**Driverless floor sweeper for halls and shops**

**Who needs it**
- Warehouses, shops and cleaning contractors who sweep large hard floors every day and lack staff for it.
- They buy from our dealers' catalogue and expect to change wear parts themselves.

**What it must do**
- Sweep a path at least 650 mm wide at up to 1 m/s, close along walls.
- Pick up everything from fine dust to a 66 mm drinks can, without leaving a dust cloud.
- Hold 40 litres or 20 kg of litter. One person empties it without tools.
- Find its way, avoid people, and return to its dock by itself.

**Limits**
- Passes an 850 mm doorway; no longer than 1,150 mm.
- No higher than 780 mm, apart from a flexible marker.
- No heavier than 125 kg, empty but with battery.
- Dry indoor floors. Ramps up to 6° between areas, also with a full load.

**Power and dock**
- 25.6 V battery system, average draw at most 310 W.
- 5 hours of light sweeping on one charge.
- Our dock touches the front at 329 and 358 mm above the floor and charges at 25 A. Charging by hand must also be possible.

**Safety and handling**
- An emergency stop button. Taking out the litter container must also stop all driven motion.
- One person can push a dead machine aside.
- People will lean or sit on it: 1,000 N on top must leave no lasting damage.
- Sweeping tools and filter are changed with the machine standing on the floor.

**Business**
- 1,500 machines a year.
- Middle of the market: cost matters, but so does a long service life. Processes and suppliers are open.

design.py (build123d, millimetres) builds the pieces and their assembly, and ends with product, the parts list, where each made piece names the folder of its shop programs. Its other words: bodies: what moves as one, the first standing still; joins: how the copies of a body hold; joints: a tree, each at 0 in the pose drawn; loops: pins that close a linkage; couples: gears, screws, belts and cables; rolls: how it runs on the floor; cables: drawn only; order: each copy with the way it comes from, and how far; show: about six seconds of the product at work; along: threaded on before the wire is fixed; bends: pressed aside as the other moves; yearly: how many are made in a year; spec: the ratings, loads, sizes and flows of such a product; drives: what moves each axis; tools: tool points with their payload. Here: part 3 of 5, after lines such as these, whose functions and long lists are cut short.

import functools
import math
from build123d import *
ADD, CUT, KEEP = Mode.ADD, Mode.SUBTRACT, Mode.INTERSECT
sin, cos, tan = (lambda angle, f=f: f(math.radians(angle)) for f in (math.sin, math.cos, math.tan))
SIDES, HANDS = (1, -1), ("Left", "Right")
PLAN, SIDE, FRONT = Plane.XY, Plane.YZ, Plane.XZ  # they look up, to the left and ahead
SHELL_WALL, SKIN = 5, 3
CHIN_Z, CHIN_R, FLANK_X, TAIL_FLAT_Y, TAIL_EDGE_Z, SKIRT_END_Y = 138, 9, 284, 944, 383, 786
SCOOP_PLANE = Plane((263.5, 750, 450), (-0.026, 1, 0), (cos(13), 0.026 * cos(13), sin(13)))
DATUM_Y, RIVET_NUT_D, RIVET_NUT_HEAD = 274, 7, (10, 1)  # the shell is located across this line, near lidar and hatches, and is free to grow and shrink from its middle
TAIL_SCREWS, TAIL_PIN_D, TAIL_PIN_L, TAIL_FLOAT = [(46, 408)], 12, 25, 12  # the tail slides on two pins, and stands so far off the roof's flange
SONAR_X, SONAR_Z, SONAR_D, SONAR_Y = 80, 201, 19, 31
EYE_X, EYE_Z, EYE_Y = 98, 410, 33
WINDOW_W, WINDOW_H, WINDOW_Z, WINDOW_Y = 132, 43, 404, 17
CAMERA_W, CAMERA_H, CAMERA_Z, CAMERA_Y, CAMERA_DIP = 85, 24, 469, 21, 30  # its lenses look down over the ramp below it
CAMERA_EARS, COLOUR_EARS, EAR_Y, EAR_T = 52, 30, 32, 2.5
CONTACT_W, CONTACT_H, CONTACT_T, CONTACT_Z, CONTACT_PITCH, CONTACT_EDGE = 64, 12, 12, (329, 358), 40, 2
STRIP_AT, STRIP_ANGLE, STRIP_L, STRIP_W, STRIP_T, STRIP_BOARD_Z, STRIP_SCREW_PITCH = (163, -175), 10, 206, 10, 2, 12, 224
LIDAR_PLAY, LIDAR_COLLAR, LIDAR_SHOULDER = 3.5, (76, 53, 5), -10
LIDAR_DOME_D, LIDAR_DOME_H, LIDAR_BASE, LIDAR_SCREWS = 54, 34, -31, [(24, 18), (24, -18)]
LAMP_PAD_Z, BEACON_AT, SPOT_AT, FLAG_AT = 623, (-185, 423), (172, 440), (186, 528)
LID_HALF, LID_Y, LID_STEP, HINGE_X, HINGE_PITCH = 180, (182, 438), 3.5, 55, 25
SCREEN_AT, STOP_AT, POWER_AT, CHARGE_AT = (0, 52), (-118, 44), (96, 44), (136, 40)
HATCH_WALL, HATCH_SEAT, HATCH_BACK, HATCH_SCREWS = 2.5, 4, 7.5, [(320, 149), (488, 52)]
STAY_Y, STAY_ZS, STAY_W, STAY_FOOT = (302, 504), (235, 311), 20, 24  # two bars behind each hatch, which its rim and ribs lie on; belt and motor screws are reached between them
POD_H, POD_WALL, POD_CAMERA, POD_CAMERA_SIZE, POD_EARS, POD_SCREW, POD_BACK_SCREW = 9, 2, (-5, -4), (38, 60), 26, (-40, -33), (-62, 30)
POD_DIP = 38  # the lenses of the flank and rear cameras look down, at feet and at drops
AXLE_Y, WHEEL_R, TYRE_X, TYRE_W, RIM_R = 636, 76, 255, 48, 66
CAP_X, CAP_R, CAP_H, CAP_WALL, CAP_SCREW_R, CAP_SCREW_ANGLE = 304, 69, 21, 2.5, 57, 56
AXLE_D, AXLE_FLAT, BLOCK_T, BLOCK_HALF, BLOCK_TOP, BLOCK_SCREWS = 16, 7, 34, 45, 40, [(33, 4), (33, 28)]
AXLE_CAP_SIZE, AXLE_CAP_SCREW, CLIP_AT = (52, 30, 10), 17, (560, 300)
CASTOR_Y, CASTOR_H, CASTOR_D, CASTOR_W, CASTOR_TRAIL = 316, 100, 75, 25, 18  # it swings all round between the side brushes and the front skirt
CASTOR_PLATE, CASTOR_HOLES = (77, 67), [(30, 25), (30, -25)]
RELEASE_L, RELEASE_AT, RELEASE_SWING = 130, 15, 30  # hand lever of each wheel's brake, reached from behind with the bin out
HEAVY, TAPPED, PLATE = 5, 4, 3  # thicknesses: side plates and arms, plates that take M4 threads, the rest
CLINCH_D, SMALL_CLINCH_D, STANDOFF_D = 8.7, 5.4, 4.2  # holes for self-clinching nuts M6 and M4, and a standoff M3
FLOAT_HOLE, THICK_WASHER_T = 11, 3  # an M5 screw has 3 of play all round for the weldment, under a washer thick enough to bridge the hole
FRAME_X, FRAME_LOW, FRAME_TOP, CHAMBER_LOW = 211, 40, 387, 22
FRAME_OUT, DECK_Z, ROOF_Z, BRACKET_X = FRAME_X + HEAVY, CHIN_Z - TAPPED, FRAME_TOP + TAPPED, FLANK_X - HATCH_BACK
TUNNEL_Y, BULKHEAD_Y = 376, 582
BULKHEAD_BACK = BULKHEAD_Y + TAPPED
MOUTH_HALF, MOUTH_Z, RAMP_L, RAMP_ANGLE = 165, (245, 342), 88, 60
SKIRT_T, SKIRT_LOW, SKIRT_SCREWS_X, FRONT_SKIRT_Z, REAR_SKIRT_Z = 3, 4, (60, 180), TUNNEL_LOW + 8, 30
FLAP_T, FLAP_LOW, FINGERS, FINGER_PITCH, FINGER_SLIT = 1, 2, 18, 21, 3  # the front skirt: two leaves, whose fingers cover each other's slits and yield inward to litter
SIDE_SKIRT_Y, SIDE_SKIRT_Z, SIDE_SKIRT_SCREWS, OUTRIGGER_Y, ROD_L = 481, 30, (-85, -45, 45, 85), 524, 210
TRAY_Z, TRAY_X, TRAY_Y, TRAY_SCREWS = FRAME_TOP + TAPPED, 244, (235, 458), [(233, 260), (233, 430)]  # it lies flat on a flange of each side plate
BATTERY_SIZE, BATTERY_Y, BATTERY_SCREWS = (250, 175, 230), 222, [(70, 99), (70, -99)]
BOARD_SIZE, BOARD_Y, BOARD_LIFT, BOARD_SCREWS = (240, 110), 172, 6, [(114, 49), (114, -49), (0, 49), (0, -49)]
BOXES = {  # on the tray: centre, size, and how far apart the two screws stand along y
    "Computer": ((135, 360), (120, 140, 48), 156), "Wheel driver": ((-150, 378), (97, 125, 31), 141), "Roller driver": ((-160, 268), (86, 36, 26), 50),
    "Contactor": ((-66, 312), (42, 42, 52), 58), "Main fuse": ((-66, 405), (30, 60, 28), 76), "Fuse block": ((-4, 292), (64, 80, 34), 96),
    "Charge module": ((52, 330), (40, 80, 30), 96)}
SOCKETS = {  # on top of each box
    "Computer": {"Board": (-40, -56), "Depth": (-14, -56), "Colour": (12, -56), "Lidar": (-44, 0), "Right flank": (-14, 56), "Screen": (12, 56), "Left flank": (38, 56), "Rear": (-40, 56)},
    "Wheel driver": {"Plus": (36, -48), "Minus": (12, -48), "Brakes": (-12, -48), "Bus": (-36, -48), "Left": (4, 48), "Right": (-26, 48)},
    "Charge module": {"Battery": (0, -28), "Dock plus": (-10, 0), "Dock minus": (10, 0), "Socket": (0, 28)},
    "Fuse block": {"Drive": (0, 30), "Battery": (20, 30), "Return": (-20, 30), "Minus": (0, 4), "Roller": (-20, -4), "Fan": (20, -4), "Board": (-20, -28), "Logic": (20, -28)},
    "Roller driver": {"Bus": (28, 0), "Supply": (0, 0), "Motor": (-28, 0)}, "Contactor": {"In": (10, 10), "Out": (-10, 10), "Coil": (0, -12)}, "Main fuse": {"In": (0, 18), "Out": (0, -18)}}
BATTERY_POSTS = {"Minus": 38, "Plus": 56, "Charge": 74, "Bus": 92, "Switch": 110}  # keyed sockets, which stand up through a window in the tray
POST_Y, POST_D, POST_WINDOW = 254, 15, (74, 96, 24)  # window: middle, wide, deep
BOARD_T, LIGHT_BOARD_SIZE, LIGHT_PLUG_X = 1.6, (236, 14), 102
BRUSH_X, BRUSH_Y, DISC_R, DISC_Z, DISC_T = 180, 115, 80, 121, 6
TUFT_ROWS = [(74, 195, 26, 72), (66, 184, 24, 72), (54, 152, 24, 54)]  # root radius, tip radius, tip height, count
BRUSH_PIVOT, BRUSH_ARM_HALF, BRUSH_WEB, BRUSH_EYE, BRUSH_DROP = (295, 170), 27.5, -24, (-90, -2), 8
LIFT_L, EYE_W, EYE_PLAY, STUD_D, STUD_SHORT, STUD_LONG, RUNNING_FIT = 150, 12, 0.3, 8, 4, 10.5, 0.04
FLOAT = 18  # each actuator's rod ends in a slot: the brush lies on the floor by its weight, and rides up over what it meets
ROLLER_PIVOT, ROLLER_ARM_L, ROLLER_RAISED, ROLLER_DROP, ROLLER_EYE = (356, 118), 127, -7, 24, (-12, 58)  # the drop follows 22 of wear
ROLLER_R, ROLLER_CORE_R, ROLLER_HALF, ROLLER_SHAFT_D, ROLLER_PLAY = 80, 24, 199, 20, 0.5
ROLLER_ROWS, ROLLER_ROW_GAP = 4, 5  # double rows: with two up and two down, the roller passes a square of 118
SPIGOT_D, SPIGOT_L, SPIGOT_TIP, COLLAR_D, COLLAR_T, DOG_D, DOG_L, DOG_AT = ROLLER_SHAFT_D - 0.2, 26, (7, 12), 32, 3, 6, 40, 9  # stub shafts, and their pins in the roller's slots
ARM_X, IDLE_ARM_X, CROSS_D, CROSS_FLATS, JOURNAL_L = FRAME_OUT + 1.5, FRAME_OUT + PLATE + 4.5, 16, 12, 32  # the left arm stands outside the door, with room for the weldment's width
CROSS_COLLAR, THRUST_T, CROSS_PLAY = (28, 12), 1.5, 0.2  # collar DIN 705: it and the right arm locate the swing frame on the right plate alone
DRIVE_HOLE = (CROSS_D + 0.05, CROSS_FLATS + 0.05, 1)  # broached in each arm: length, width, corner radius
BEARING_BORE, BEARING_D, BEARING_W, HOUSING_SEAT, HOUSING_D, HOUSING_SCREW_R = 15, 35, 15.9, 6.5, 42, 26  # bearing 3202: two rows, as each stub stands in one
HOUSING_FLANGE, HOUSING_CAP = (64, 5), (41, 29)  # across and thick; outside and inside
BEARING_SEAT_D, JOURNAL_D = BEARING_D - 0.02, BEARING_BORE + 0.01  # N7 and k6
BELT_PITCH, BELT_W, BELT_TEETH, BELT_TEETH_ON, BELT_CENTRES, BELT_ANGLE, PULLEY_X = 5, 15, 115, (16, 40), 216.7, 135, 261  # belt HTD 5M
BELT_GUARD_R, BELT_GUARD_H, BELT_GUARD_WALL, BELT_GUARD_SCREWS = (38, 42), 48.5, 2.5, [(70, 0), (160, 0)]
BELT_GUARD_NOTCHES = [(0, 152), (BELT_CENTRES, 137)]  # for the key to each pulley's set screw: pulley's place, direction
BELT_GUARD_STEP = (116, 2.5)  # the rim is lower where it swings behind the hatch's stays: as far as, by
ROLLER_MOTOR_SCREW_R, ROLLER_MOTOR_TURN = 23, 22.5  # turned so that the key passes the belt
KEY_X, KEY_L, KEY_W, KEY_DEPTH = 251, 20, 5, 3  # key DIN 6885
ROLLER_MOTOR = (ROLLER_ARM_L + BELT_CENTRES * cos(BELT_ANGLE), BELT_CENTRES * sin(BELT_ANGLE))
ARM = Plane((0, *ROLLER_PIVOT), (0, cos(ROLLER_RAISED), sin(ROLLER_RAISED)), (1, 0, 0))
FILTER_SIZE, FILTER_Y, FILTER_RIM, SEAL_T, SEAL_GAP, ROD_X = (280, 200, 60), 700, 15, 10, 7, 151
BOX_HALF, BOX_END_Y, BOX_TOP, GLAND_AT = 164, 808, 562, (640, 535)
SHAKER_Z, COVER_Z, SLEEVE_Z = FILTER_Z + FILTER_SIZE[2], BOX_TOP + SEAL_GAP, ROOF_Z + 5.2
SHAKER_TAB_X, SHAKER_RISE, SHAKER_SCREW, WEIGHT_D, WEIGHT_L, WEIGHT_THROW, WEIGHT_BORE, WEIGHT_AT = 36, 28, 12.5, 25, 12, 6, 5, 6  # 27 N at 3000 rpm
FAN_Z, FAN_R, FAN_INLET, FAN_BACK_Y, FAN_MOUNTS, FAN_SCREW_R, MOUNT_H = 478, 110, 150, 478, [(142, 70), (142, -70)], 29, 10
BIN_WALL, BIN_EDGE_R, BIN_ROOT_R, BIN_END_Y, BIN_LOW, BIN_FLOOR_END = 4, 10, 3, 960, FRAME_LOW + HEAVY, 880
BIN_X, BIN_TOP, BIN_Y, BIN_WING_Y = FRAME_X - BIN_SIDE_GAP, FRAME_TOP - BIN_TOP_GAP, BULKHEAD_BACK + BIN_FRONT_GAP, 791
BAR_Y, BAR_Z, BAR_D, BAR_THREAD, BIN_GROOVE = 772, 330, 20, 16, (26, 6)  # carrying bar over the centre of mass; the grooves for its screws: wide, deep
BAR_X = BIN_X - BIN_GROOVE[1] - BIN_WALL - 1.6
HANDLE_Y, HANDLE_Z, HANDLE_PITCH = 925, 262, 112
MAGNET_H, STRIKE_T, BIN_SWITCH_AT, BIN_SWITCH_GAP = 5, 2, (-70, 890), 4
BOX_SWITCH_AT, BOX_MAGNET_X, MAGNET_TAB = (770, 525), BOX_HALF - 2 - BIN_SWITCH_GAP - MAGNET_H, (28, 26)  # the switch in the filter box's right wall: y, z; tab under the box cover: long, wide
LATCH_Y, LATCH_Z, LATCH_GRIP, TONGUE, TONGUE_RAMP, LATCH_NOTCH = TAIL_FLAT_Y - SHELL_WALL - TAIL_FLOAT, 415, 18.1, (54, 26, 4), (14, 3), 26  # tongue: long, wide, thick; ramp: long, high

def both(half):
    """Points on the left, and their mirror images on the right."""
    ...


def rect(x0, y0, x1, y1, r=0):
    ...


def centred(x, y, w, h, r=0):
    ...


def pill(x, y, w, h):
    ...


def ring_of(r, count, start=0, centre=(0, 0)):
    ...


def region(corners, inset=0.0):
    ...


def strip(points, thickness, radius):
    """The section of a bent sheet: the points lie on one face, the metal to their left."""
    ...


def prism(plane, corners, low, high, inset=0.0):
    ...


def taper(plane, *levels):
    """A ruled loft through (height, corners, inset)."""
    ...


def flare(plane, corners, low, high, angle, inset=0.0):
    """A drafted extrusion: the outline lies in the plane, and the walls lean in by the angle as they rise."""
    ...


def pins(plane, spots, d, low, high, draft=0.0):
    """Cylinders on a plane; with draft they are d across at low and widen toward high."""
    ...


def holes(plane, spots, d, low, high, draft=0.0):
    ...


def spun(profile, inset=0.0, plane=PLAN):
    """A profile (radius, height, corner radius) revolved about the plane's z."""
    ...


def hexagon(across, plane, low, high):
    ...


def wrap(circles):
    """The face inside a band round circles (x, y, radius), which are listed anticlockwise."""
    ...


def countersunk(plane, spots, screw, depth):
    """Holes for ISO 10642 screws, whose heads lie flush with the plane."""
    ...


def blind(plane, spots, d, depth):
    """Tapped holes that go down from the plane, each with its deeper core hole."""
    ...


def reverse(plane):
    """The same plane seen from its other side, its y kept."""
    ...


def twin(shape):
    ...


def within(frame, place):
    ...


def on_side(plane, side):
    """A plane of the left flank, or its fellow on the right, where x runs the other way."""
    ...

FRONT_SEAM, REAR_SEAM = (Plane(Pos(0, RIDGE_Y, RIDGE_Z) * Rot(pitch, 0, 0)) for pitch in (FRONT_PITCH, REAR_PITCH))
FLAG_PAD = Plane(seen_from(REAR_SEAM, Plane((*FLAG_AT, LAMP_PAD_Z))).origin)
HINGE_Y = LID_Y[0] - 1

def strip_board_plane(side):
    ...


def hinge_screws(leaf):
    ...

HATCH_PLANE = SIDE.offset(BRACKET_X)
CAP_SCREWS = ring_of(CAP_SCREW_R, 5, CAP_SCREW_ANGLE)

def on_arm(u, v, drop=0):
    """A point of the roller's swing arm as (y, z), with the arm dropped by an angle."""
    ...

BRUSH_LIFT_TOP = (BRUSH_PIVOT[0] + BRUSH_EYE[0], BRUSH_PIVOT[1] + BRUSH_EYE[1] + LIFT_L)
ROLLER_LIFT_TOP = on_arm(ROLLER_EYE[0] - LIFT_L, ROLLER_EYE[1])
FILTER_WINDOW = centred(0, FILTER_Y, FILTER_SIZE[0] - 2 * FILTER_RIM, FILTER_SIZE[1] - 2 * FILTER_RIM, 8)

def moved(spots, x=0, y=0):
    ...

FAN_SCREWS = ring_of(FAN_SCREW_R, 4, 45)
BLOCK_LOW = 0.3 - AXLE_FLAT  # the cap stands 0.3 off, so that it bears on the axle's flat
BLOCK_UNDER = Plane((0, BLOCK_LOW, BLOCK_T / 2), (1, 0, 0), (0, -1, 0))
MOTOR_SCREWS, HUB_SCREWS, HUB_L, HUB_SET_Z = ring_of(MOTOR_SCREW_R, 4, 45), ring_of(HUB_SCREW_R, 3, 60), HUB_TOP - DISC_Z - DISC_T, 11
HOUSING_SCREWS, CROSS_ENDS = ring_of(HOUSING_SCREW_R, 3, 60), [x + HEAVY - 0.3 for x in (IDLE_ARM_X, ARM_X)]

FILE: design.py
STUB_X, BEARING_XS = ROLLER_HALF + ROLLER_PLAY, [x + HEAVY + HOUSING_SEAT - BEARING_W for x in (IDLE_ARM_X, ARM_X)]
STUBS = {1: (BEARING_XS[0] - STUB_X, BEARING_XS[0] + BEARING_W + 1.5 - STUB_X), -1: (BEARING_XS[1] - STUB_X, PULLEY_X + 3 - STUB_X)}  # shoulder and end, from the collar's face
ROLLER_MOTOR_SCREWS = ring_of(ROLLER_MOTOR_SCREW_R, 4, BELT_ANGLE + 45 + ROLLER_MOTOR_TURN, ROLLER_MOTOR)

BELT_GUARD_SEAT = Plane(Pos(*ROLLER_MOTOR) * Rot(0, 0, BELT_ANGLE + 180) * Rot(180, 0, 0))  # the right arm's outer face, x along the belt


def make_roller_arm(side=1, stock=0):
    with BuildPart() as arm:
        with BuildSketch():
            add(wrap([(0, 0, 15), (ROLLER_ARM_L, 0, 33)] + [(*ROLLER_MOTOR, 36)] * (side < 0)))
            add(region(centred(0, 0, *DRIVE_HOLE), stock), mode=CUT)  # keyed by the cross shaft's flats
            if side < 0:  # the motor slides in slots to tighten the belt
                add(wrap([(26, 26, 8), (70, 28, 8), (24, 72, 8)]), mode=CUT)
                with Locations(ROLLER_MOTOR):
                    SlotCenterToCenter(4, 25.4, BELT_ANGLE, mode=CUT)
                with Locations(*ROLLER_MOTOR_SCREWS):
                    SlotCenterToCenter(4, 5.5, BELT_ANGLE, mode=CUT)
        extrude(amount=HEAVY)
        holes(PLAN, [(ROLLER_ARM_L, 0)], HOUSING_D + 0.6, 0, HEAVY)
        holes(PLAN, moved(HOUSING_SCREWS, ROLLER_ARM_L), 5, 0, HEAVY)
        if side < 0:
            countersunk(PLAN.offset(HEAVY), [ROLLER_EYE], 5, HEAVY)
            holes(BELT_GUARD_SEAT, BELT_GUARD_SCREWS, 4, -HEAVY, 0)
    return arm.part


@functools.cache
def belt_guard_form(inset):
    rim = lambda z: Pos(0, 0, z) * wrap([(x, 0, r - inset - z * tan(1.5)) for x, r in zip((0, BELT_CENTRES), BELT_GUARD_R)]).outer_wire()
    with BuildPart() as form:
        add(Solid.make_loft([rim(-inset), rim(BELT_GUARD_H - inset)], ruled=True))
        fillet(form.edges().group_by(Axis.Z)[-1], 5 - inset)
    return form.part.solid()


def belt_guard_notches():
    step = flare(PLAN, rect(-60, -60, BELT_GUARD_STEP[0], 60), -1, BELT_GUARD_STEP[1], 30)
    return [step, *(flare(Plane(Pos(x, 0) * Rot(0, 0, angle)), rect(20, -3.8, 120, 3.8), -1, 19, 1.5) for x, angle in BELT_GUARD_NOTCHES)]


def make_belt_guard():
    """A tray round the belt. Its floor lies on the arm and the hatch closes it: with the hatch off, the belt slides off the roller's pulley, which has no flanges."""
    with BuildPart() as guard:
        add(belt_guard_form(0))
        add(belt_guard_form(BELT_GUARD_WALL), mode=CUT)
        add(belt_guard_notches(), mode=CUT)
        for spots, d in (([(0, 0)], 61), ([(BELT_CENTRES, 0)], HOUSING_FLANGE[0] + 2), (BELT_GUARD_SCREWS, 4.5)):
            holes(PLAN, spots, d, BELT_GUARD_H - BELT_GUARD_WALL - 1, BELT_GUARD_H)
    return guard.part


def make_cross_shaft():
    r = (CROSS_D - RUNNING_FIT) / 2
    left, right = ([(0, end), (r - 0.5, end), (r, end - 0.5), (r, end - JOURNAL_L), (CROSS_D / 2, end - JOURNAL_L)] for end in CROSS_ENDS)
    with BuildPart() as shaft:
        add(spun(left + [(x, -z) for x, z in right[::-1]]))
        for plane, shoulder, end in zip((PLAN, reverse(PLAN)), (IDLE_ARM_X, ARM_X), CROSS_ENDS):
            add([prism(plane, rect(-10, s * CROSS_FLATS / 2, 10, s * 10), shoulder, end) for s in SIDES], mode=CUT)
            blind(plane.offset(end), [(0, 0)], 6, 18)
    return shaft.part


def make_bearing_housing():
    """z runs outward from the arm's outer face."""
    seat, back, (flange, thick), (cap, hole) = HOUSING_SEAT, HOUSING_SEAT - BEARING_W, HOUSING_FLANGE, HOUSING_CAP
    with BuildPart() as housing:
        add(spun([(BEARING_D / 2 + 0.5, back), (HOUSING_D / 2 - 0.5, back), (HOUSING_D / 2, back + 0.5), (HOUSING_D / 2, 0), (flange / 2, 0), (flange / 2, thick), (cap / 2, thick), (cap / 2, seat + 2),
                  (hole / 2, seat + 2), (hole / 2, seat), (BEARING_SEAT_D / 2, seat), (BEARING_SEAT_D / 2, back + 0.5)]))
        holes(PLAN, HOUSING_SCREWS, 5.5, 0, thick)
    return housing.part


def make_stub_shaft(side):
    """The idler on the left, or the driven shaft on the right; z runs outward from the collar that the roller's end lies against."""
    spigot, neck, seat, (shoulder, end) = SPIGOT_D / 2, ROLLER_SHAFT_D / 2, JOURNAL_D / 2, STUBS[side]
    with BuildPart() as shaft:
        add(spun([(0, -SPIGOT_L), (spigot - SPIGOT_TIP[0], -SPIGOT_L), (spigot, SPIGOT_TIP[1] - SPIGOT_L), (spigot, 0), (COLLAR_D / 2, 0), (COLLAR_D / 2, COLLAR_T), (neck, COLLAR_T), (neck, shoulder),
                  (seat, shoulder), (seat, end - 0.5), (seat - 0.5, end), (0, end)]))
        holes(FRONT, [(0, -DOG_AT)], DOG_D, -spigot, spigot)
        if side < 0:
            add(prism(FRONT, pill(0, KEY_X - STUB_X, KEY_W, KEY_L), -neck, KEY_DEPTH - BEARING_BORE / 2), mode=CUT)
    return shaft.part


# ------------------------------------------------------------------------------------------------ boards
def make_main_board():
    with BuildPart() as board:
        add(prism(PLAN, centred(0, 0, *BOARD_SIZE), 0, BOARD_T))
        holes(PLAN, both(BOARD_SCREWS), 3.2, 0, BOARD_T)
    return board.part


def make_light_board():
    with BuildPart() as board:
        add(prism(PLAN, centred(0, 0, *LIGHT_BOARD_SIZE), 0, BOARD_T))
        holes(PLAN, both([(STRIP_SCREW_PITCH / 2, 0)]), 3.2, 0, BOARD_T)
    return board.part


# ------------------------------------------------------------------------------------------------ bought: fasteners and machine elements
BUTTON = {3: (5.7, 1.65, 2), 4: (7.6, 2.2, 2.5), 5: (9.5, 2.75, 3), 6: (10.5, 3.3, 4), 8: (14, 4.4, 5)}  # head across, high, key
PAN = {2.9: (5.5, 2.4), 3.5: (6.6, 2.9), 4.2: (8, 3.5)}
NUTS = {"ISO4032 M6": (6, 10, 5.2), "ISO4032 M8": (8, 13, 6.8), "ISO4035 M12x1.5": (12, 18, 6), "ISO10511 M3": (3, 5.5, 4), "ISO10511 M4": (4, 7, 5), "panel nut M22x1.5": (22, 27, 5),
        "ISO4035 M12x1": (12, 18, 6)}
CLIPS = {6: (12, 0.7), 9: (18.5, 1.1)}  # across, thick
CLINCHES = {4: (SMALL_CLINCH_D, 7.9, 2), 6: (CLINCH_D, 11, 4)}  # shank, body across and high
RINGS = {"ISO7089 M3": (3.2, 7, 0, 0.5), "ISO7089 M4": (4.3, 9, 0, 0.8), "ISO7089 M5": (5.3, 10, 0, 1), "ISO7089 M8": (8.4, 16, 0, 1.6), "ISO7089 M12": (13, 24, 0, 2.5), "thick washer M5": (5.3, 20, 0, THICK_WASHER_T),
         "spring washer DIN127 M4": (4.1, 7.6, 0, 0.9), "large washer ISO7093 M4": (4.3, 12, 0, 1), "large washer ISO7093 M6": (6.4, 18, 0, 1.6), "STANDOFF M3x10": (3, STANDOFF_D, 0, 10),
         "spacer M5": (5.3, RIVET_NUT_HEAD[0], 0, TAPPED - RIVET_NUT_HEAD[1]), "spacer M6": (6.4, TAIL_PIN_D, 0, TAIL_PIN_L), "thrust washer 16": (CROSS_D + 0.2, 24, 0, THRUST_T)}
RIVET_NUT_THREAD = (-6.8, -12.3)  # once it is set

@functools.cache
def make_standard(name):
    kind, size = name.rsplit(" ", 1)
    d, length = ([float(v) for v in size.lstrip("M").split("x")] + [0])[:2]
    shank = [(0, -length), (0.38 * d, -length), (d / 2, 0.12 * d - length)]
    with BuildPart() as piece:
        if kind == "ISO7380":
            head, high, key = BUTTON[d]
            add(spun([*shank, (d / 2, 0), (head / 2, 0), (head / 2, 0.7 * high, 0.7 * high), (0.2 * head + 0.3, high), (0, high)]))
            add(hexagon(key, PLAN, 0.4 * high, high), mode=CUT)
        elif kind == "ISO10642":
            add(spun([*shank, (d / 2, -0.62 * d), (1.12 * d, 0), (0, 0)]))
            add(hexagon(BUTTON[d][2], PLAN, -0.4 * d, 0), mode=CUT)
        elif kind == "TAPPING":
            head, high = PAN[d]
            add(spun([*shank, (d / 2, 0), (head / 2, 0), (head / 2, high, 0.6 * high), (0, high)]))
            add([prism(PLAN, centred(0, 0, *wide), 0.4 * high, high) for wide in ((d, 0.2 * d), (0.2 * d, d))], mode=CUT)
        elif kind in ("ISO4026", "ROD"):
            add(spun([*shank, (d / 2, 0), (0, 0)]))
            if kind == "ISO4026":
                add(hexagon(d / 2, PLAN, -0.4 * length, 0), mode=CUT)
        elif kind == "DIN466":
            add(spun([(3, 0), (6, 0), (6, 7.8), (12, 7.8), (12, 13.8), (3, 13.8)]))
        elif kind == "DIN6799":
            across, thick = CLIPS[d]
            add(spun(rect(d / 2, 0, across / 2, thick)))
            add(prism(PLAN, rect(0, -0.43 * d, across, 0.43 * d), 0, thick), mode=CUT)
        elif kind == "CLINCH":
            hole, body, high = CLINCHES[d]
            add(spun([(d / 2, -0.9), (hole / 2, -0.9), (hole / 2, 0), (body / 2, 0), (body / 2, high), (d / 2, high)]))
        elif kind == "rivet nut":
            (head, high), (neck, end), r = RIVET_NUT_HEAD, RIVET_NUT_THREAD, RIVET_NUT_D / 2
            add(spun([(2.8, high), (head / 2, high), (head / 2, 0), (r, 0), (r, end + 0.4), (r - 0.4, end), (d / 2, end), (d / 2, neck), (2.8, neck)]))
        elif kind == "thumb screw":
            add(spun([*shank, (d / 2, 0), (d, 0), (d, 1.5 * d), (2 * d, 1.5 * d, 0.5), (2 * d, 2.4 * d, 0.5), (0, 2.4 * d)]))
        elif name in NUTS:
            add(hexagon(NUTS[name][1], PLAN, 0, NUTS[name][2]))
            holes(PLAN, [(0, 0)], NUTS[name][0], 0, NUTS[name][2])
        else:
            bore, outside, low, high = RINGS[name]
            add(spun(rect(bore / 2, low, outside / 2, high)))
    return piece.part


def make_turned(*profile):
    with BuildPart() as piece:
        add(spun(list(profile)))
    return piece.part


def make_bush(bore, length):
    r = bore / 2
    return make_turned((r + 0.01, 1), (r + 4, 1), (r + 4, 0), (r + 1.02, 0), (r + 1.02, 1.8 - length), (r + 0.6, 1 - length), (r + 0.01, 1 - length))


def make_bearing_ring(outer):
    r, rows = 10.7 + 0.05 * outer, (0.3 * BEARING_W, 0.7 * BEARING_W)
    race = [(r + out, z + along) for z in rows for out, along in ((0, -2.5), (2.5, -1), (2.5, 1), (0, 2.5))]
    face = (BEARING_D if outer else BEARING_BORE) / 2
    return make_turned((face, 0), (r, 0), *race, (r, BEARING_W), (face, BEARING_W))


def make_shaft_collar():
    across, wide = CROSS_COLLAR
    with BuildPart() as collar:
        add(spun(rect(CROSS_D / 2 + 0.01, 0, across / 2, wide, 0.5)))
        holes(SIDE, [(0, wide / 2)], 6, 0, across)
    return collar.part


def make_key():
    with BuildPart() as key:
        add(prism(PLAN, pill(0, 0, KEY_W, KEY_L), 0, KEY_W))
    return key.part


def make_drive_pin():
    with BuildPart() as pin:
        r, half = DOG_D / 2, DOG_L / 2
        add(spun([(r - 1.2, -half), (r - 0.6, -half), (r, 1.3 - half), (r, half - 1.3), (r - 0.6, half), (r - 1.2, half)]))
        add(prism(PLAN, rect(0, -0.36, r, 0.36), -half, half), mode=CUT)
    return pin.part


PULLEYS = {16: (24.32, 28, 17, 8, 0, 4), 40: (62.52, 0, 40, 15, 2.3, 5)}  # teeth: over teeth, flange, hub, bore, keyway, set screw
BELT_R = [teeth * BELT_PITCH / math.tau for teeth in BELT_TEETH_ON]
BELT_SLOPE = math.degrees(math.asin((BELT_R[0] - BELT_R[1]) / BELT_CENTRES))
BELT_RUN, BELT_X = BELT_CENTRES * cos(BELT_SLOPE), PULLEY_X - 18


def make_pulley(teeth):
    across, flange, hub, bore, keyway, screw = PULLEYS[teeth]
    r = across / 2
    with BuildPart() as pulley:
        add(spun([(bore / 2, 0), (hub / 2, 0), (hub / 2, 8), (r, 8), (r, 28), (bore / 2, 28)]))
        groove = [(r + 0.3, 1.63), (r - 2.16, 1.53, 1.4), (r - 2.16, -1.53, 1.4), (r + 0.3, -1.63)]
        add([prism(Plane(Rot(0, 0, 360 * k / teeth)), groove, 8, 28) for k in range(teeth)], mode=CUT)
        if flange:
            add([spun(rect(bore / 2, z, flange / 2, z + 1.5)) for z in (8, 26.5)])
        if keyway:
            add(prism(PLAN, rect(0, -KEY_W / 2, bore / 2 + keyway, KEY_W / 2), 0, 28), mode=CUT)
        holes(SIDE, [(0, 4)], screw, 0, hub)
    return pulley.part


def on_belt(s, h):
    """The point s along the belt from the top of the small pulley, and h outside its pitch line."""
    (r1, r2), a = BELT_R, BELT_SLOPE
    round_big = r2 * math.radians(180 - 2 * a)
    if s < BELT_RUN:
        return (r1 + h) * sin(a) + s * cos(a), (r1 + h) * cos(a) - s * sin(a)
    if s < BELT_RUN + round_big:
        t = 90 - a - math.degrees((s - BELT_RUN) / r2)
        return BELT_CENTRES + (r2 + h) * cos(t), (r2 + h) * sin(t)
    s -= BELT_RUN + round_big
    if s < BELT_RUN:
        return BELT_CENTRES + (r2 + h) * sin(a) - s * cos(a), -(r2 + h) * cos(a) - s * sin(a)
    t = a - 90 - math.degrees((s - BELT_RUN) / r1)
    return (r1 + h) * cos(t), (r1 + h) * sin(t)


def make_belt():
    tooth = [(-1.5, -0.6), (-0.9, -2.3), (0.9, -2.3), (1.5, -0.6)]
    with BuildPart() as belt:
        extrude(wrap([(0, 0, BELT_R[0] + 1.17), (BELT_CENTRES, 0, BELT_R[1] + 1.17)]), BELT_W / 2, both=True)
        add(prism(PLAN, [on_belt((k + 0.5) * BELT_PITCH + u, h) for k in range(BELT_TEETH) for u, h in tooth], -BELT_W, BELT_W), mode=CUT)
    return belt.part


def make_cable_gland():
    with BuildPart() as gland:
        add(spun([(2.5, -8), (6, -8), (6, 5.5), (8.35, 5.5), (8.35, 22, 4), (2.5, 22)]))
        add(hexagon(15, PLAN, 0, 3.5))
        holes(PLAN, [(0, 0)], 5, 0, 3.5)
    return gland.part


def make_buffer():
    """The fixed plate, the rubber and the carried plate of a mount; each plate has its stud."""
    plate = [(0, -10), (2, -10), (2, 0), (4.8, 0), (4.8, 1), (0, 1)]
    return make_turned(*plate), make_turned(*rect(0, 1, 5, MOUNT_H - 1)), make_turned(*[(r, MOUNT_H - z) for r, z in plate])


def make_strike():
    return make_turned((0, -12), (2, -12), (2, 0), (13.5, 0), (13.5, STRIKE_T), (0, STRIKE_T))


CLIP_REACH, CLIP_HIGH, CLIP_LEGS = 11.5, 5.3, 1.8


def make_cable_clip():
    """The screw stands at the origin, and the cable runs along y."""
    with BuildPart() as clip:
        add(pins(FRONT, [(-CLIP_REACH, CLIP_HIGH)], 2 * CLIP_HIGH, -7.2, 7.2))
        add(prism(PLAN, [(-CLIP_REACH, -6), (6, -6, 4.8), (6, 6, 4.8), (-CLIP_REACH, 6)], 0, CLIP_LEGS))
        holes(FRONT, [(-CLIP_REACH, CLIP_HIGH)], 6, -8, 8)
        holes(PLAN, [(0, 0)], 5.3, 0, CLIP_LEGS)
    return clip.part


LUG_L, LUG_HIGH = 21.8, 2.8


def make_ring_terminal():
    with BuildPart() as lug:
        add(pins(PLAN, [(0, 0)], 9.5, 0, 1))
        add(prism(PLAN, rect(0, -2.4, 9, 2.4), 0, 1))
        add(pins(SIDE, [(0, LUG_HIGH)], 6.7, 8.3, LUG_L))
        holes(PLAN, [(0, 0)], 4.3, 0, 1)
    return lug.part


def make_latch_housing():
    return make_turned((6.05, -18), *stem(18)[1:], (14, 0), (14, 4, 1.5), (6.05, 4))


def make_latch_knob():
    with BuildPart() as knob:
        add(spun([(0, -LATCH_GRIP), (6, -LATCH_GRIP), (6, 4.1), (12, 4.1), (12, 6.5, 1.5), (0, 6.5)]))
        add(prism(SIDE, [(-13, 5), (13, 5), (13, 17, 5), (-13, 17, 5)], -2.5, 2.5))  # wing
        add(prism(PLAN, centred(0, 0, 8, 8, 0.5), 0.3 - LATCH_GRIP - TONGUE[2], -LATCH_GRIP))
        holes(PLAN, [(0, 0)], 6, -LATCH_GRIP - TONGUE[2], 10 - LATCH_GRIP)
    return knob.part


def make_latch_tongue():
    long, wide, thick = TONGUE
    with BuildPart() as tongue:
        add(prism(PLAN, [(-wide / 2, -long, 4), (wide / 2, -long, 4), (wide / 2, wide / 2, 9), (-wide / 2, wide / 2, 9)], 0, thick))
        add(prism(PLAN, centred(0, 0, 8.1, 8.1), 0, thick), mode=CUT)
        add(prism(FRONT, [(wide / 2 - TONGUE_RAMP[0], 0), (wide / 2, 0), (wide / 2, TONGUE_RAMP[1])], long - 22, long), mode=CUT)  # its leading edge draws the bin in
    return tongue.part


def make_hinge_leaf(leaf):
    """The fixed (-1) or the moving (1) leaf; the pin runs along x."""
    low, high = (-20, 4.8) if leaf < 0 else (5, 20)
    with BuildPart() as hinge:
        add(prism(PLAN, [(-20, leaf * 5.8), (20, leaf * 5.8), (20, leaf * 20, 3), (-20, leaf * 20, 3)], 0, 5))
        add(prism(PLAN, rect(low, 0, high, leaf * 6), 0, 5))
        add(pins(SIDE, [(0, 5.5)], 11, low, high))
        if leaf < 0:
            add(pins(SIDE, [(0, 5.5)], 5, high, 19.5))
        else:
            holes(SIDE, [(0, 5.5)], 5.04, low, high)
        countersunk(PLAN.offset(5), both([(HINGE_PITCH / 2, leaf * HINGE_PITCH / 2)]), 4, 5)
    return hinge.part


def make_handle():
    with BuildPart() as handle:
        add(prism(FRONT, strip([(HANDLE_PITCH / 2 + 6, 0), (HANDLE_PITCH / 2 + 6, 34), (-HANDLE_PITCH / 2 - 6, 34), (-HANDLE_PITCH / 2 - 6, 0)], 12, 8), -8, 8))
        holes(PLAN, both([(HANDLE_PITCH / 2, 0)]), 5, 0, 10)
    return handle.part


# ------------------------------------------------------------------------------------------------ bought: castor, motors and actuators
CASTOR_AXLE = Plane((0, CASTOR_TRAIL, CASTOR_D / 2 - CASTOR_H), (0, 1, 0), (1, 0, 0))


def make_castor_plate():
    with BuildPart() as plate:
        add(prism(PLAN, centred(0, 0, *CASTOR_PLATE, 8), -3, 0))
        holes(PLAN, both(CASTOR_HOLES), 9, -3, 0)
        add(spun([(0, -3), (24, -3), (29, -8.8), (6, -8.8), (6, -18.2), (9.4, -18.2), (6, -21), (0, -21)]))  # ball race and king pin
    return plate.part


def make_castor_fork():
    half, axle = CASTOR_W / 2 + 7.5, CASTOR_AXLE.origin.Z
    with BuildPart() as fork:
        add(prism(FRONT, strip(both([(half, axle - 20), (half, -15)]), 3, 4.5), -CASTOR_TRAIL - 20, 29))
        add(prism(SIDE, [(-26, -15), (-26, -27), (CASTOR_TRAIL - 4, axle - 18, 12), (CASTOR_TRAIL + 16, axle - 6, 12), (26, -15)], -30, 30), mode=KEEP)
        add(spun([(0, -15), (29, -15), (27, -9), (0, -9)]))
        holes(PLAN, [(0, 0)], 12.2, -19, 0)
        add(pins(CASTOR_AXLE, [(0, 0)], 10, -half - 1, half + 1))
        add(twin(hexagon(16, CASTOR_AXLE, half, half + 6)))
    return fork.part


def make_castor_wheel():
    rim, tread, hub = CASTOR_D / 2 - 12, CASTOR_W / 2, CASTOR_W / 2 + 4.3
    half = [(5.1, hub), (12, hub), (12, 6), (rim, 6), (rim, tread), (CASTOR_D / 2, tread, 6)]
    return make_turned(*half, *[(r, -z, *rest) for r, z, *rest in half[::-1]])


WHEEL_IN, WHEEL_OUT, WHEEL_GLAND = TYRE_X - FRAME_OUT, CAP_X - FRAME_OUT, (0, 51)


def make_wheel_stator():
    r = AXLE_D / 2
    with BuildPart() as stator:
        add(spun([(0, 1), (r - 1, 1), (r, 2), (r, BLOCK_T), (14, BLOCK_T), (14, WHEEL_IN - 2), (58, WHEEL_IN - 2), (58, WHEEL_IN + 0.8), (50, WHEEL_IN + 0.8), (50, WHEEL_OUT - 10), (0, WHEEL_OUT - 10)]))
        add(prism(PLAN, rect(-r, -r - 1, r, -AXLE_FLAT), 0, BLOCK_T), mode=CUT)
        add(pins(PLAN, [WHEEL_GLAND], 12, WHEEL_IN - 13, WHEEL_IN - 2))
    return stator.part


def make_brake_lever():
    """It turns a cam ring round the axle, which lifts the spring brake; a detent keeps it at either end."""
    low, high = BLOCK_T + 0.25, WHEEL_IN - 2.25
    with BuildPart() as lever:
        add(pins(PLAN, [(0, 0)], 44, low, high))
        add(prism(FRONT, strip([(0, high), (RELEASE_L, high), (RELEASE_L, low - 20)][::-1], high - low, 3), -8, 8))
        holes(PLAN, [(0, 0)], 28.1, low, high)
    return lever.part


def make_wheel_rotor():
    with BuildPart() as rotor:
        add(spun([(50.1, WHEEL_IN + 1), (RIM_R, WHEEL_IN + 1), (RIM_R, WHEEL_OUT), (0, WHEEL_OUT), (0, WHEEL_OUT - 9.8), (50.1, WHEEL_OUT - 9.8)]))
        holes(PLAN, CAP_SCREWS, 4, WHEEL_OUT - 9, WHEEL_OUT)
    return rotor.part


def make_tyre():
    return make_turned((RIM_R, WHEEL_IN), (WHEEL_R, WHEEL_IN, 6), (WHEEL_R, WHEEL_IN + TYRE_W, 6), (RIM_R, WHEEL_IN + TYRE_W))


MOTORS = {  # case across and long, pilot across and high, shaft across and long, its flat, screws, their size and depth
    "brush": (56, 142, 32, 4, 12, 32, 5, MOTOR_SCREWS, 5, 10), "roller": (60, 130, 25, 2, 8, PULLEY_X - ARM_X, 3.5, ring_of(ROLLER_MOTOR_SCREW_R, 4, 45), 5, 9),
    "shaker": (38, 57, 13, 3, 5, 20, 2, both([(SHAKER_SCREW, 0)]), 3, 5)}


def make_motor(kind):
    """The front face lies on z = 0 and the shaft points up."""
    across, long, pilot, high, shaft, _, _, screws, size, depth = MOTORS[kind]
    r = across / 2
    with BuildPart() as motor:
        add(spun([(0, -long - 3), (0.3 * r, -long - 3), (0.3 * r, -long), (r, -long, 1.2), (r, -0.45 * long), (r - 0.5, -0.45 * long), (r - 0.5, 1 - 0.45 * long), (r, 1 - 0.45 * long),
                  (r, 0, 0.5), (pilot / 2, 0), (pilot / 2, high), (shaft / 2 + 0.05, high), (shaft / 2 + 0.05, -12), (0, -12)]))
        holes(PLAN, screws, size, -depth, 0)
    return motor.part


def make_motor_shaft(kind):
    d, long, flat = MOTORS[kind][4:7]
    with BuildPart() as shaft:
        add(spun([(0, -12), (d / 2 - 0.01, -12), (d / 2 - 0.01, long - 0.4), (d / 2 - 0.4, long), (0, long)]))
        add(prism(PLAN, rect(flat, -d, d, d), long - min(2 * d + 1, long - 6), long), mode=CUT)
    return shaft.part


LIFT_MOTOR_Y, LIFT_STROKE = 24, 25


def make_actuator_case():
    """It hangs from its eye, whose pin runs along x."""
    with BuildPart() as case:
        add(prism(SIDE, rect(-8, -20, 8, 8, 7.9), -EYE_W / 2, EYE_W / 2))
        add(prism(PLAN, rect(-13, -13, 13, LIFT_MOTOR_Y + 13, 12), -34, -10))
        add(pins(PLAN, [(0, LIFT_MOTOR_Y)], 24, -90, -34))
        add(pins(PLAN, [(0, 0)], 19, FLOAT + 11 - LIFT_L, -34))
        holes(PLAN, [(0, 0)], 12.1, -LIFT_L, -60)
        holes(PLAN, [(0, 0)], 15.1, -72 - LIFT_STROKE, -60)
        holes(SIDE, [(0, 0)], STUD_D + 0.05, -EYE_W, EYE_W)
    return case.part


def make_actuator_rod():
    neck, slot = FLOAT + 6 - LIFT_L, STUD_D + 0.1
    with BuildPart() as rod:
        add(spun([(0, neck), (5.9, neck), (5.9, neck + 4), (6, neck + 4), (6, -72), (7.5, -72), (7.5, -60), (0, -60)]))
        add(prism(SIDE, pill(0, FLOAT / 2 - LIFT_L, 16, 16 + FLOAT), -EYE_W / 2, EYE_W / 2))
        add(prism(SIDE, pill(0, FLOAT / 2 - LIFT_L, slot, slot + FLOAT), -EYE_W, EYE_W), mode=CUT)
    return rod.part


FAN_L = BULKHEAD_Y - FAN_BACK_Y - 2


def make_fan_stator():
    with BuildPart() as stator:
        add(spun([(0, 0), (46, 0, 3), (46, 28), (34, 28), (34, 60), (0, 60)]))
        holes(PLAN, FAN_SCREWS, 4, 0, 8)
    return stator.part


def make_fan_rotor():
    inlet = FAN_INLET / 2 + 2
    with BuildPart() as rotor:
        add(spun([(34.1, 28.2), (40, 28.2), (40, 34), (FAN_R, 34), (FAN_R, 36), (40, 36), (40, 66, 5), (0, 66), (0, 60.2), (34.1, 60.2)]))
        add(spun([(FAN_R, 84), (FAN_R, 86), (inlet + 2, 86, 10), (inlet + 2, FAN_L), (inlet, FAN_L), (inlet, 84, 12)]))  # shroud
        add([prism(Plane(Rot(0, 0, 360 * k / 7)), strip([(72, 0), (84, 30), (82, 70)], 2, 50), 35, 85) for k in range(7)])  # backward-curved blades
    return rotor.part


# ------------------------------------------------------------------------------------------------ bought: brushes, filter, battery and boxes
def make_brush_disc():
    with BuildPart() as disc:
        add(spun([(10, 0), (DISC_R, 0, 1.5), (DISC_R, DISC_T, 1.5), (10, DISC_T)]))
        holes(PLAN, HUB_SCREWS, 5.5, 0, DISC_T)
    return disc.part


def make_bristles():
    """Rows of flat tufts that splay from under the disc."""
    with BuildPart() as bristles:
        add(prism(PLAN, ring_of(TUFT_ROWS[0][0] + 2, 36), -1, 0))
        holes(PLAN, [(0, 0)], 2 * TUFT_ROWS[-1][0] - 8, -1, 0)
        tufts = []
        for row, (root, tip, height, count) in enumerate(TUFT_ROWS):
            tuft = taper(PLAN, *[(z, centred(r - 1, 0, 2, share * math.tau * r / count), 0) for z, r, share in ((-1, root, 0.84), (height - DISC_Z, tip, 0.68))])
            tufts += [Rot(0, 0, (k + row / 2) * 360 / count) * tuft for k in range(count)]
        add(tufts, clean=False)
    return bristles.part


def make_roller_core():
    with BuildPart() as core:
        r, half = ROLLER_SHAFT_D / 2, ROLLER_HALF
        add(spun([(r + 1, -half), (ROLLER_CORE_R - 1, -half), (ROLLER_CORE_R - 1, half), (r + 1, half), (r, half - 1), (r, 1 - half)]))
        add([prism(FRONT, pill(0, end * half, DOG_D + 0.5, 2 * DOG_AT + 2 * DOG_D), -ROLLER_CORE_R, ROLLER_CORE_R) for end in SIDES], mode=CUT)  # either end takes the drive
    return core.part


def make_roller_bristles():
    """Double rows of tufts round the core."""
    count, root, long = 22, ROLLER_CORE_R, 2 * ROLLER_HALF
    pitch = long / count
    tufts = [(r, k * pitch + z - ROLLER_HALF) for k in range(count) for r, z in ((root + 2, 5), (ROLLER_R, 0.5), (ROLLER_R, pitch - 0.5), (root + 2, pitch - 5))]
    with BuildPart() as bristles:
        add(spun(rect(root - 1, -ROLLER_HALF, root, ROLLER_HALF)))
        rows = [Plane(Rot(0, 0, 360 / ROLLER_ROWS * (k + 0.5)) * FRONT.location).offset(side * ROLLER_ROW_GAP / 2) for k in range(ROLLER_ROWS) for side in SIDES]
        add([prism(row, [(root - 0.5, tufts[0][1]), *tufts, (root - 0.5, tufts[-1][1])], -0.75, 0.75) for row in rows])
    return bristles.part


def make_filter():
    w, d, h = FILTER_SIZE
    pleats = [(-w / 2 + 10 + k * 10, 3 if k % 2 else h - 3) for k in range(round(w / 10) - 1)]
    with BuildPart() as panel:
        add(prism(PLAN, centred(0, FILTER_Y, w, d, 4), 0, h))
        add(prism(PLAN, FILTER_WINDOW, 0, h), mode=CUT)
        add(prism(FRONT, [(x, z + 2) for x, z in pleats] + [(x, z - 2) for x, z in pleats[::-1]], 5 - FILTER_Y - d / 2, d / 2 - FILTER_Y - 5))
    return panel.part


def make_battery():
    w, d, h = BATTERY_SIZE
    with BuildPart() as battery:
        add(prism(PLAN, centred(0, 0, w, d, 6), 0, h))
        add(prism(PLAN, centred(0, 0, w - 20, 2 * BATTERY_SCREWS[0][1] + 20, 5), 0, PLATE))
        holes(PLAN, both(BATTERY_SCREWS), 6.6, 0, PLATE)
        add(pins(PLAN, [(x, POST_Y - BATTERY_Y) for x in BATTERY_POSTS.values()], POST_D, h, TRAY_Z - CHIN_Z))
    return battery.part


def make_box(name):
    _, (w, d, h), pitch = BOXES[name]
    with BuildPart() as box:
        add(prism(PLAN, centred(0, 0, w, d, 4), 0, h))
        add(prism(PLAN, centred(0, 0, min(w - 10, 60), pitch + 12, 3), 0, PLATE))
        holes(PLAN, [(0, -pitch / 2), (0, pitch / 2)], 4.5, 0, PLATE)
        add(pins(PLAN, list(SOCKETS[name].values()), 12, h, h + 4))
        if d > 100:  # cooling fins
            add([prism(PLAN, centred(x, 0, 4, d - 60), h - 8, h) for x in range(-32, 40, 8)], mode=CUT)
    return box.part


# ------------------------------------------------------------------------------------------------ bought: sensors, lamps and controls
def make_lidar_base():
    with BuildPart() as base:
        add(prism(PLAN, centred(0, 0, 65, 65, 8), LIDAR_BASE, LIDAR_SHOULDER))
        add(pins(PLAN, [(0, 0)], LIDAR_DOME_D, LIDAR_BASE, 3))
        holes(PLAN, both(LIDAR_SCREWS), 3, LIDAR_BASE, LIDAR_BASE + 6)
    return base.part


def make_lidar_dome():
    return make_turned((0, 3), (LIDAR_DOME_D / 2, 3), (LIDAR_DOME_D / 2, LIDAR_DOME_H, 24), (0, LIDAR_DOME_H))


def make_camera(front, back, ears, lenses, dip=0):
    """The ears bear on z = 0, and the camera looks up from z = front."""
    with BuildPart() as camera:
        add(prism(PLAN, back, -14, front))
        add(prism(PLAN, pill(0, 0, 2 * ears + 9, 9), -EAR_T, 0))
        holes(PLAN, both([(ears, 0)]), 3.2, -EAR_T, 0)
        for x, y, d in lenses:
            sunk = 1 + d / 2 * sin(dip)
            seat = Plane(Pos(x, y + sunk * tan(dip), front - sunk) * Rot(dip, 0, 0))
            holes(seat, [(0, 0)], d, 0, 2 * sunk + d * tan(dip))
            add(spun([(0, 0), (0.35 * d, 0), (0.25 * d, 0.7), (0, 0.8)], plane=seat))
    return camera.part


def make_depth_camera():
    return make_camera(EAR_Y - CAMERA_Y + 1, pill(0, 0, CAMERA_W, CAMERA_H), CAMERA_EARS, [(-29, 0, 12), (-6, 0, 9), (10, 0, 7), (29, 0, 12)], CAMERA_DIP)


def make_colour_camera():
    return make_camera(EAR_Y - WINDOW_Y - 1, centred(0, 0, 42, 32, 4), COLOUR_EARS, [(0, 0, 18)])


def make_flank_camera():
    return make_camera(POD_H, centred(0, 0, *POD_CAMERA_SIZE, 12), POD_EARS, [(0, -18, 12), (0, 0, 8), (0, 18, 12)], POD_DIP)


def stem(length):
    """The M22 stem of a panel fitting, for a 22.3 hole."""
    return [(0, -length), (10, -length), (11, 1 - length), (11, 0)]


def make_beacon_base():
    with BuildPart() as base:
        add(spun([*stem(14), (19, 0), (19, 2), (35, 2, 2), (35, 22), (0, 22)]))
        add([prism(Plane(Rot(0, 0, 12 * k)), rect(31, -1.7, 38, 1.7), 2, 16) for k in range(30)], mode=CUT)
    return base.part


def make_beacon_lens():
    with BuildPart() as lens:
        add(spun([(0, 22), (34.5, 22), (33.5, 37, 8), (19, 42, 30), (0, 42)]))
        holes(PLAN, ring_of(35.6, 24), 4.4, 24, 42)
    return lens.part


SPOT_W, SPOT_H, SPOT_FACE = 92, 62, Plane((0, -40, 45), (1, 0, 0), (0, -1, 0))


def make_spotlight_housing():
    with BuildPart() as lamp:
        add(taper(SPOT_FACE, *[(z, pill(0, 0, SPOT_W, SPOT_H), inset) for z, inset in ((-66, 14), (-52, 6), (-14, 0), (-2, 0), (0, 2))]))
        add(prism(SPOT_FACE, pill(0, 0, SPOT_W, SPOT_H), -4, 0, 7), mode=CUT)
        add([prism(PLAN, centred(x, 24, 3, 28), 0, 90) for x in range(-21, 22, 7)], mode=CUT)  # cooling fins
        add(prism(FRONT, strip([(-46, 50), (-46, 18), (-24, 0), (24, 0), (46, 18), (46, 50)], 2.5, 4), -10, 10))  # yoke
        add(twin(hexagon(10, Plane((0, 0, 42), (0, 1, 0), (1, 0, 0)), 36, 50)))
        add(spun([*stem(14), (0, 0)]))
    return lamp.part


def make_spotlight_lens():
    with BuildPart() as lens:
        add(prism(SPOT_FACE, pill(0, 0, SPOT_W, SPOT_H), -4, -2, 7.1))
        add([spun([(0, -2), (16, -2), (9, 1, 12), (0, 1)], plane=Plane(SPOT_FACE.location * Pos(x, 0))) for x in (-17, 17)])
    return lens.part


def make_screen():
    with BuildPart() as screen:
        add(prism(PLAN, centred(0, 0, 136, 90, 5), 0, 3))
        add(prism(PLAN, centred(0, 0, 116, 70, 3), -14, 0))
        add(prism(PLAN, centred(0, 0, 112, 66, 1), 2.6, 3), mode=CUT)
    return screen.part


# ------------------------------------------------------------------------------------------------ where each copy stands
def on(plane, spots=((0, 0),), z=0):
    return [plane.location * Pos(x, y, z) for x, y in spots]


def under(plane, spots=((0, 0),), z=0):
    return [place * Rot(180, 0, 0) for place in on(plane, spots, z)]


def each(planes, how=on, spots=((0, 0),), z=0):
    return [place for plane in planes for place in how(plane, spots, z)]


def outward(x, y, z):
    """Planes that look to the left and to the right."""
    return [on_side(Plane((x, y, z), (0, 1, 0), (1, 0, 0)), side) for side in SIDES]


def inward(x, y, z):
    return [Plane((side * x, y, z), (0, 1, 0), (-side, 0, 0)) for side in SIDES]


def groove_angle(s, centre):
    """Where a pulley's groove must lie to take the belt's tooth nearest s."""
    x, y = on_belt((s // BELT_PITCH + 0.5) * BELT_PITCH, 0)
    return math.degrees(math.atan2(y, x - centre))


HERE, AHEAD = [Location()], lambda y: FRONT.offset(-y)
WHEELS, CASTOR = outward(FRAME_OUT, AXLE_Y, WHEEL_R), Plane((0, CASTOR_Y, CASTOR_H))
AXLE_CAPS = [within(wheel, BLOCK_UNDER.offset(AXLE_FLAT + BLOCK_LOW)) for wheel in WHEELS]
FRONT_SKIRT, REAR_SKIRT = Plane((0, TUNNEL_Y, FRONT_SKIRT_Z), (1, 0, 0), (0, -1, 0)), Plane((0, BULKHEAD_BACK, REAR_SKIRT_Z), (-1, 0, 0), (0, 1, 0))
SIDE_SKIRTS = [reverse(plane) for plane in outward(FRAME_X, SIDE_SKIRT_Y, SIDE_SKIRT_Z)]
BRUSHES = [Plane((side * BRUSH_X, BRUSH_Y, DISC_Z)) for side in SIDES]
WEB_Z, ARM_SIDE = BRUSH_PIVOT[1] + BRUSH_WEB - DISC_Z, BRUSH_X + BRUSH_ARM_HALF
TOP_STUDS = inward(FRAME_X, *BRUSH_LIFT_TOP) + inward(-FRAME_OUT, *ROLLER_LIFT_TOP)[:1]
ARM_STUDS = inward(ARM_SIDE - PLATE, BRUSH_LIFT_TOP[0], BRUSH_LIFT_TOP[1] - LIFT_L) + inward(-ARM_X - HEAVY, *on_arm(*ROLLER_EYE))[:1]
LIFTS = [Plane(stud.offset(STUD_LONG + EYE_W / 2 + 0.15).origin, (1, 0, 0), up) for stud, up in zip(TOP_STUDS, (PLAN.z_dir, PLAN.z_dir, -ARM.x_dir))]
HOUSINGS = [within(ARM, Pos(ROLLER_ARM_L, 0) * Rot(flip, 0, 0) * Pos(0, 0, x + HEAVY)) for flip, x in ((0, IDLE_ARM_X), (180, ARM_X))]
BELT = within(ARM, Pos(*ROLLER_MOTOR, -BELT_X) * Rot(0, 0, BELT_ANGLE + 180))
ROLLER = within(ARM, Pos(ROLLER_ARM_L, 0) * Rot(0, 0, (groove_angle(BELT_RUN + 80, BELT_CENTRES) + BELT_ANGLE + 90) % (360 / BELT_TEETH_ON[1])))

STUB_SHAFTS = [within(ROLLER, Rot(0, flip, 0) * Pos(0, 0, STUB_X)) for flip in (0, 180)]
CROSS_SHAFT_ENDS = [outward(x + HEAVY, *ROLLER_PIVOT)[k] for k, x in enumerate((IDLE_ARM_X, ARM_X))]
SHAFT_COLLAR = within(ARM, Pos(0, 0, CROSS_PLAY + THRUST_T - FRAME_X) * Rot(0, 0, -90))
SMALL_PULLEY = within(BELT, Pos(0, 0, BELT_X - PULLEY_X) * Rot(0, 0, groove_angle(BELT_PITCH * BELT_TEETH - 15, 0)))
BIG_PULLEY = within(ROLLER, Pos(0, 0, -PULLEY_X) * Rot(0, 0, 90))
BELT_GUARD = within(ARM.offset(-ARM_X - HEAVY), BELT_GUARD_SEAT)
TRAY, BOARD, BATTERY = PLAN.offset(TRAY_Z), Plane((0, BOARD_Y, TRAY_Z + BOARD_LIFT)), Plane((0, BATTERY_Y, CHIN_Z))
CAGE, FAN, FAN_BUFFERS = Plane((0, FAN_BACK_Y, FAN_Z)), Plane((0, FAN_BACK_Y, FAN_Z), (-1, 0, 0), (0, 1, 0)), moved(both(FAN_MOUNTS), y=FAN_Z)
SHAKER, GLAND = Plane((SHAKER_TAB_X - PLATE, FILTER_Y, SHAKER_Z + SHAKER_RISE), (0, 1, 0), (1, 0, 0)), outward(BOX_HALF + PLATE, *GLAND_AT)[1]
HANDLE, LATCH = (within(reverse(AHEAD(y)), Pos(0, z)) for y, z in ((HANDLE_Y, HANDLE_Z), (LATCH_Y, LATCH_Z)))
BIN_MAGNET, BAR_ENDS = Plane((*BIN_SWITCH_AT, BIN_TOP)), outward(BAR_X, BAR_Y, BAR_Z)
BIN_SWITCH = reverse(BIN_MAGNET.offset(MAGNET_H + BIN_SWITCH_GAP))
BOX_MAGNET = outward(BOX_MAGNET_X, *BOX_SWITCH_AT)[1]
BOX_SWITCH = reverse(BOX_MAGNET.offset(MAGNET_H + BIN_SWITCH_GAP))
CABLE_CLIPS, TONGUE_BACK = [Plane((side * FRAME_OUT, *CLIP_AT), (0, 1, 0), (side, 0, 0)) for side in SIDES], -LATCH_GRIP - TONGUE[2]
LIGHT_BOARDS = [within(FRONT_SEAM, strip_board_plane(side).offset(-BOARD_T)) for side in SIDES]
BEACON, SPOT, FLAG = Plane((*BEACON_AT, LAMP_PAD_Z)), Plane((*SPOT_AT, LAMP_PAD_Z)), within(REAR_SEAM, FLAG_PAD)
PODS, HATCHES = ([on_side(plane, side) for side in SIDES] for plane in (SCOOP_PLANE, HATCH_PLANE))
FLANK_CAMERAS = [within(pod, Pos(side * POD_CAMERA[0], POD_CAMERA[1])) for pod, side in zip(PODS, SIDES)]
TAIL_WALL, TAIL_FLANGE = (reverse(AHEAD(y)) for y in (TAIL_FLAT_Y - SHELL_WALL, LATCH_Y))
EYES, SONARS, CONTACTS, CONTROLS = both([(EYE_X, EYE_Z)]), both([(SONAR_X, SONAR_Z)]), [(0, z) for z in CONTACT_Z], [STOP_AT, POWER_AT, CHARGE_AT]
CONTACT_LUGS, CONTACT_FIXINGS = (moved(CONTACTS, side * CONTACT_PITCH / 2) for side in SIDES)
HINGES, HINGE_SCREWS = both([(HINGE_X, HINGE_Y)]), hinge_screws(-1) + hinge_screws(1)


def handed(planes, how, spots, z):
    return [place for plane, side in zip(planes, SIDES) for place in how(plane, [(side * x, y) for x, y in spots], z)]


def radial(plane, r, z, turn=0):
    """A screw that points at the plane's axis."""
    return [plane.location * Rot(0, 0, turn) * Pos(r, 0, z) * Rot(0, 90, 0)]


PLACES = {
    "Deck": HERE, "Castor pad": on(CASTOR), "Tunnel": HERE, "Sill ramp": [Pos(0, BULKHEAD_Y, MOUTH_Z[0] - 2) * Rot(RAMP_ANGLE, 0, 0)],
    "Left side plate": on(SIDE, z=FRAME_X), "Right side plate": on(SIDE, z=-FRAME_OUT), "Bulkhead": on(AHEAD(BULKHEAD_BACK)),
    "Roof": HERE, "Bin floor": on(PLAN, z=FRAME_LOW), "Bin rail": on(PLAN, z=BIN_LOW), "Filter box": on(PLAN, z=ROOF_Z), "Filter guide": [Pos(0, FILTER_Y, ROOF_Z) * Rot(0, 0, turn) for turn in (0, 180)],
    "Outrigger": [Pos(0, 0, HATCH_SCREWS[1][1]) * Rot(0, flip, 0) for flip in (0, 180)],
    "Baffle": HERE, "Hatch stay": [Pos(0, 0, z) * Rot(0, flip, 0) for flip in (0, 180) for z in STAY_ZS],
    "Front skirt": on(FRONT_SKIRT) + on(reverse(FRONT_SKIRT.offset(2 * FLAP_T))), "Rear skirt": on(REAR_SKIRT), "Side skirt": each(SIDE_SKIRTS),
    "Long skirt strip": on(FRONT_SKIRT, z=2 * FLAP_T) + on(REAR_SKIRT, z=SKIRT_T), "Short skirt strip": each(SIDE_SKIRTS, z=SKIRT_T),
    "Castor plate": on(CASTOR), "Castor fork": on(CASTOR), "Castor wheel": on(within(CASTOR, CASTOR_AXLE)),
    "Axle block": each(WHEELS), "Axle cap": each(AXLE_CAPS), "Wheel stator": each(WHEELS), "Wheel rotor": each(WHEELS), "Tyre": each(WHEELS), "Wheel cap": each(WHEELS, z=WHEEL_OUT),
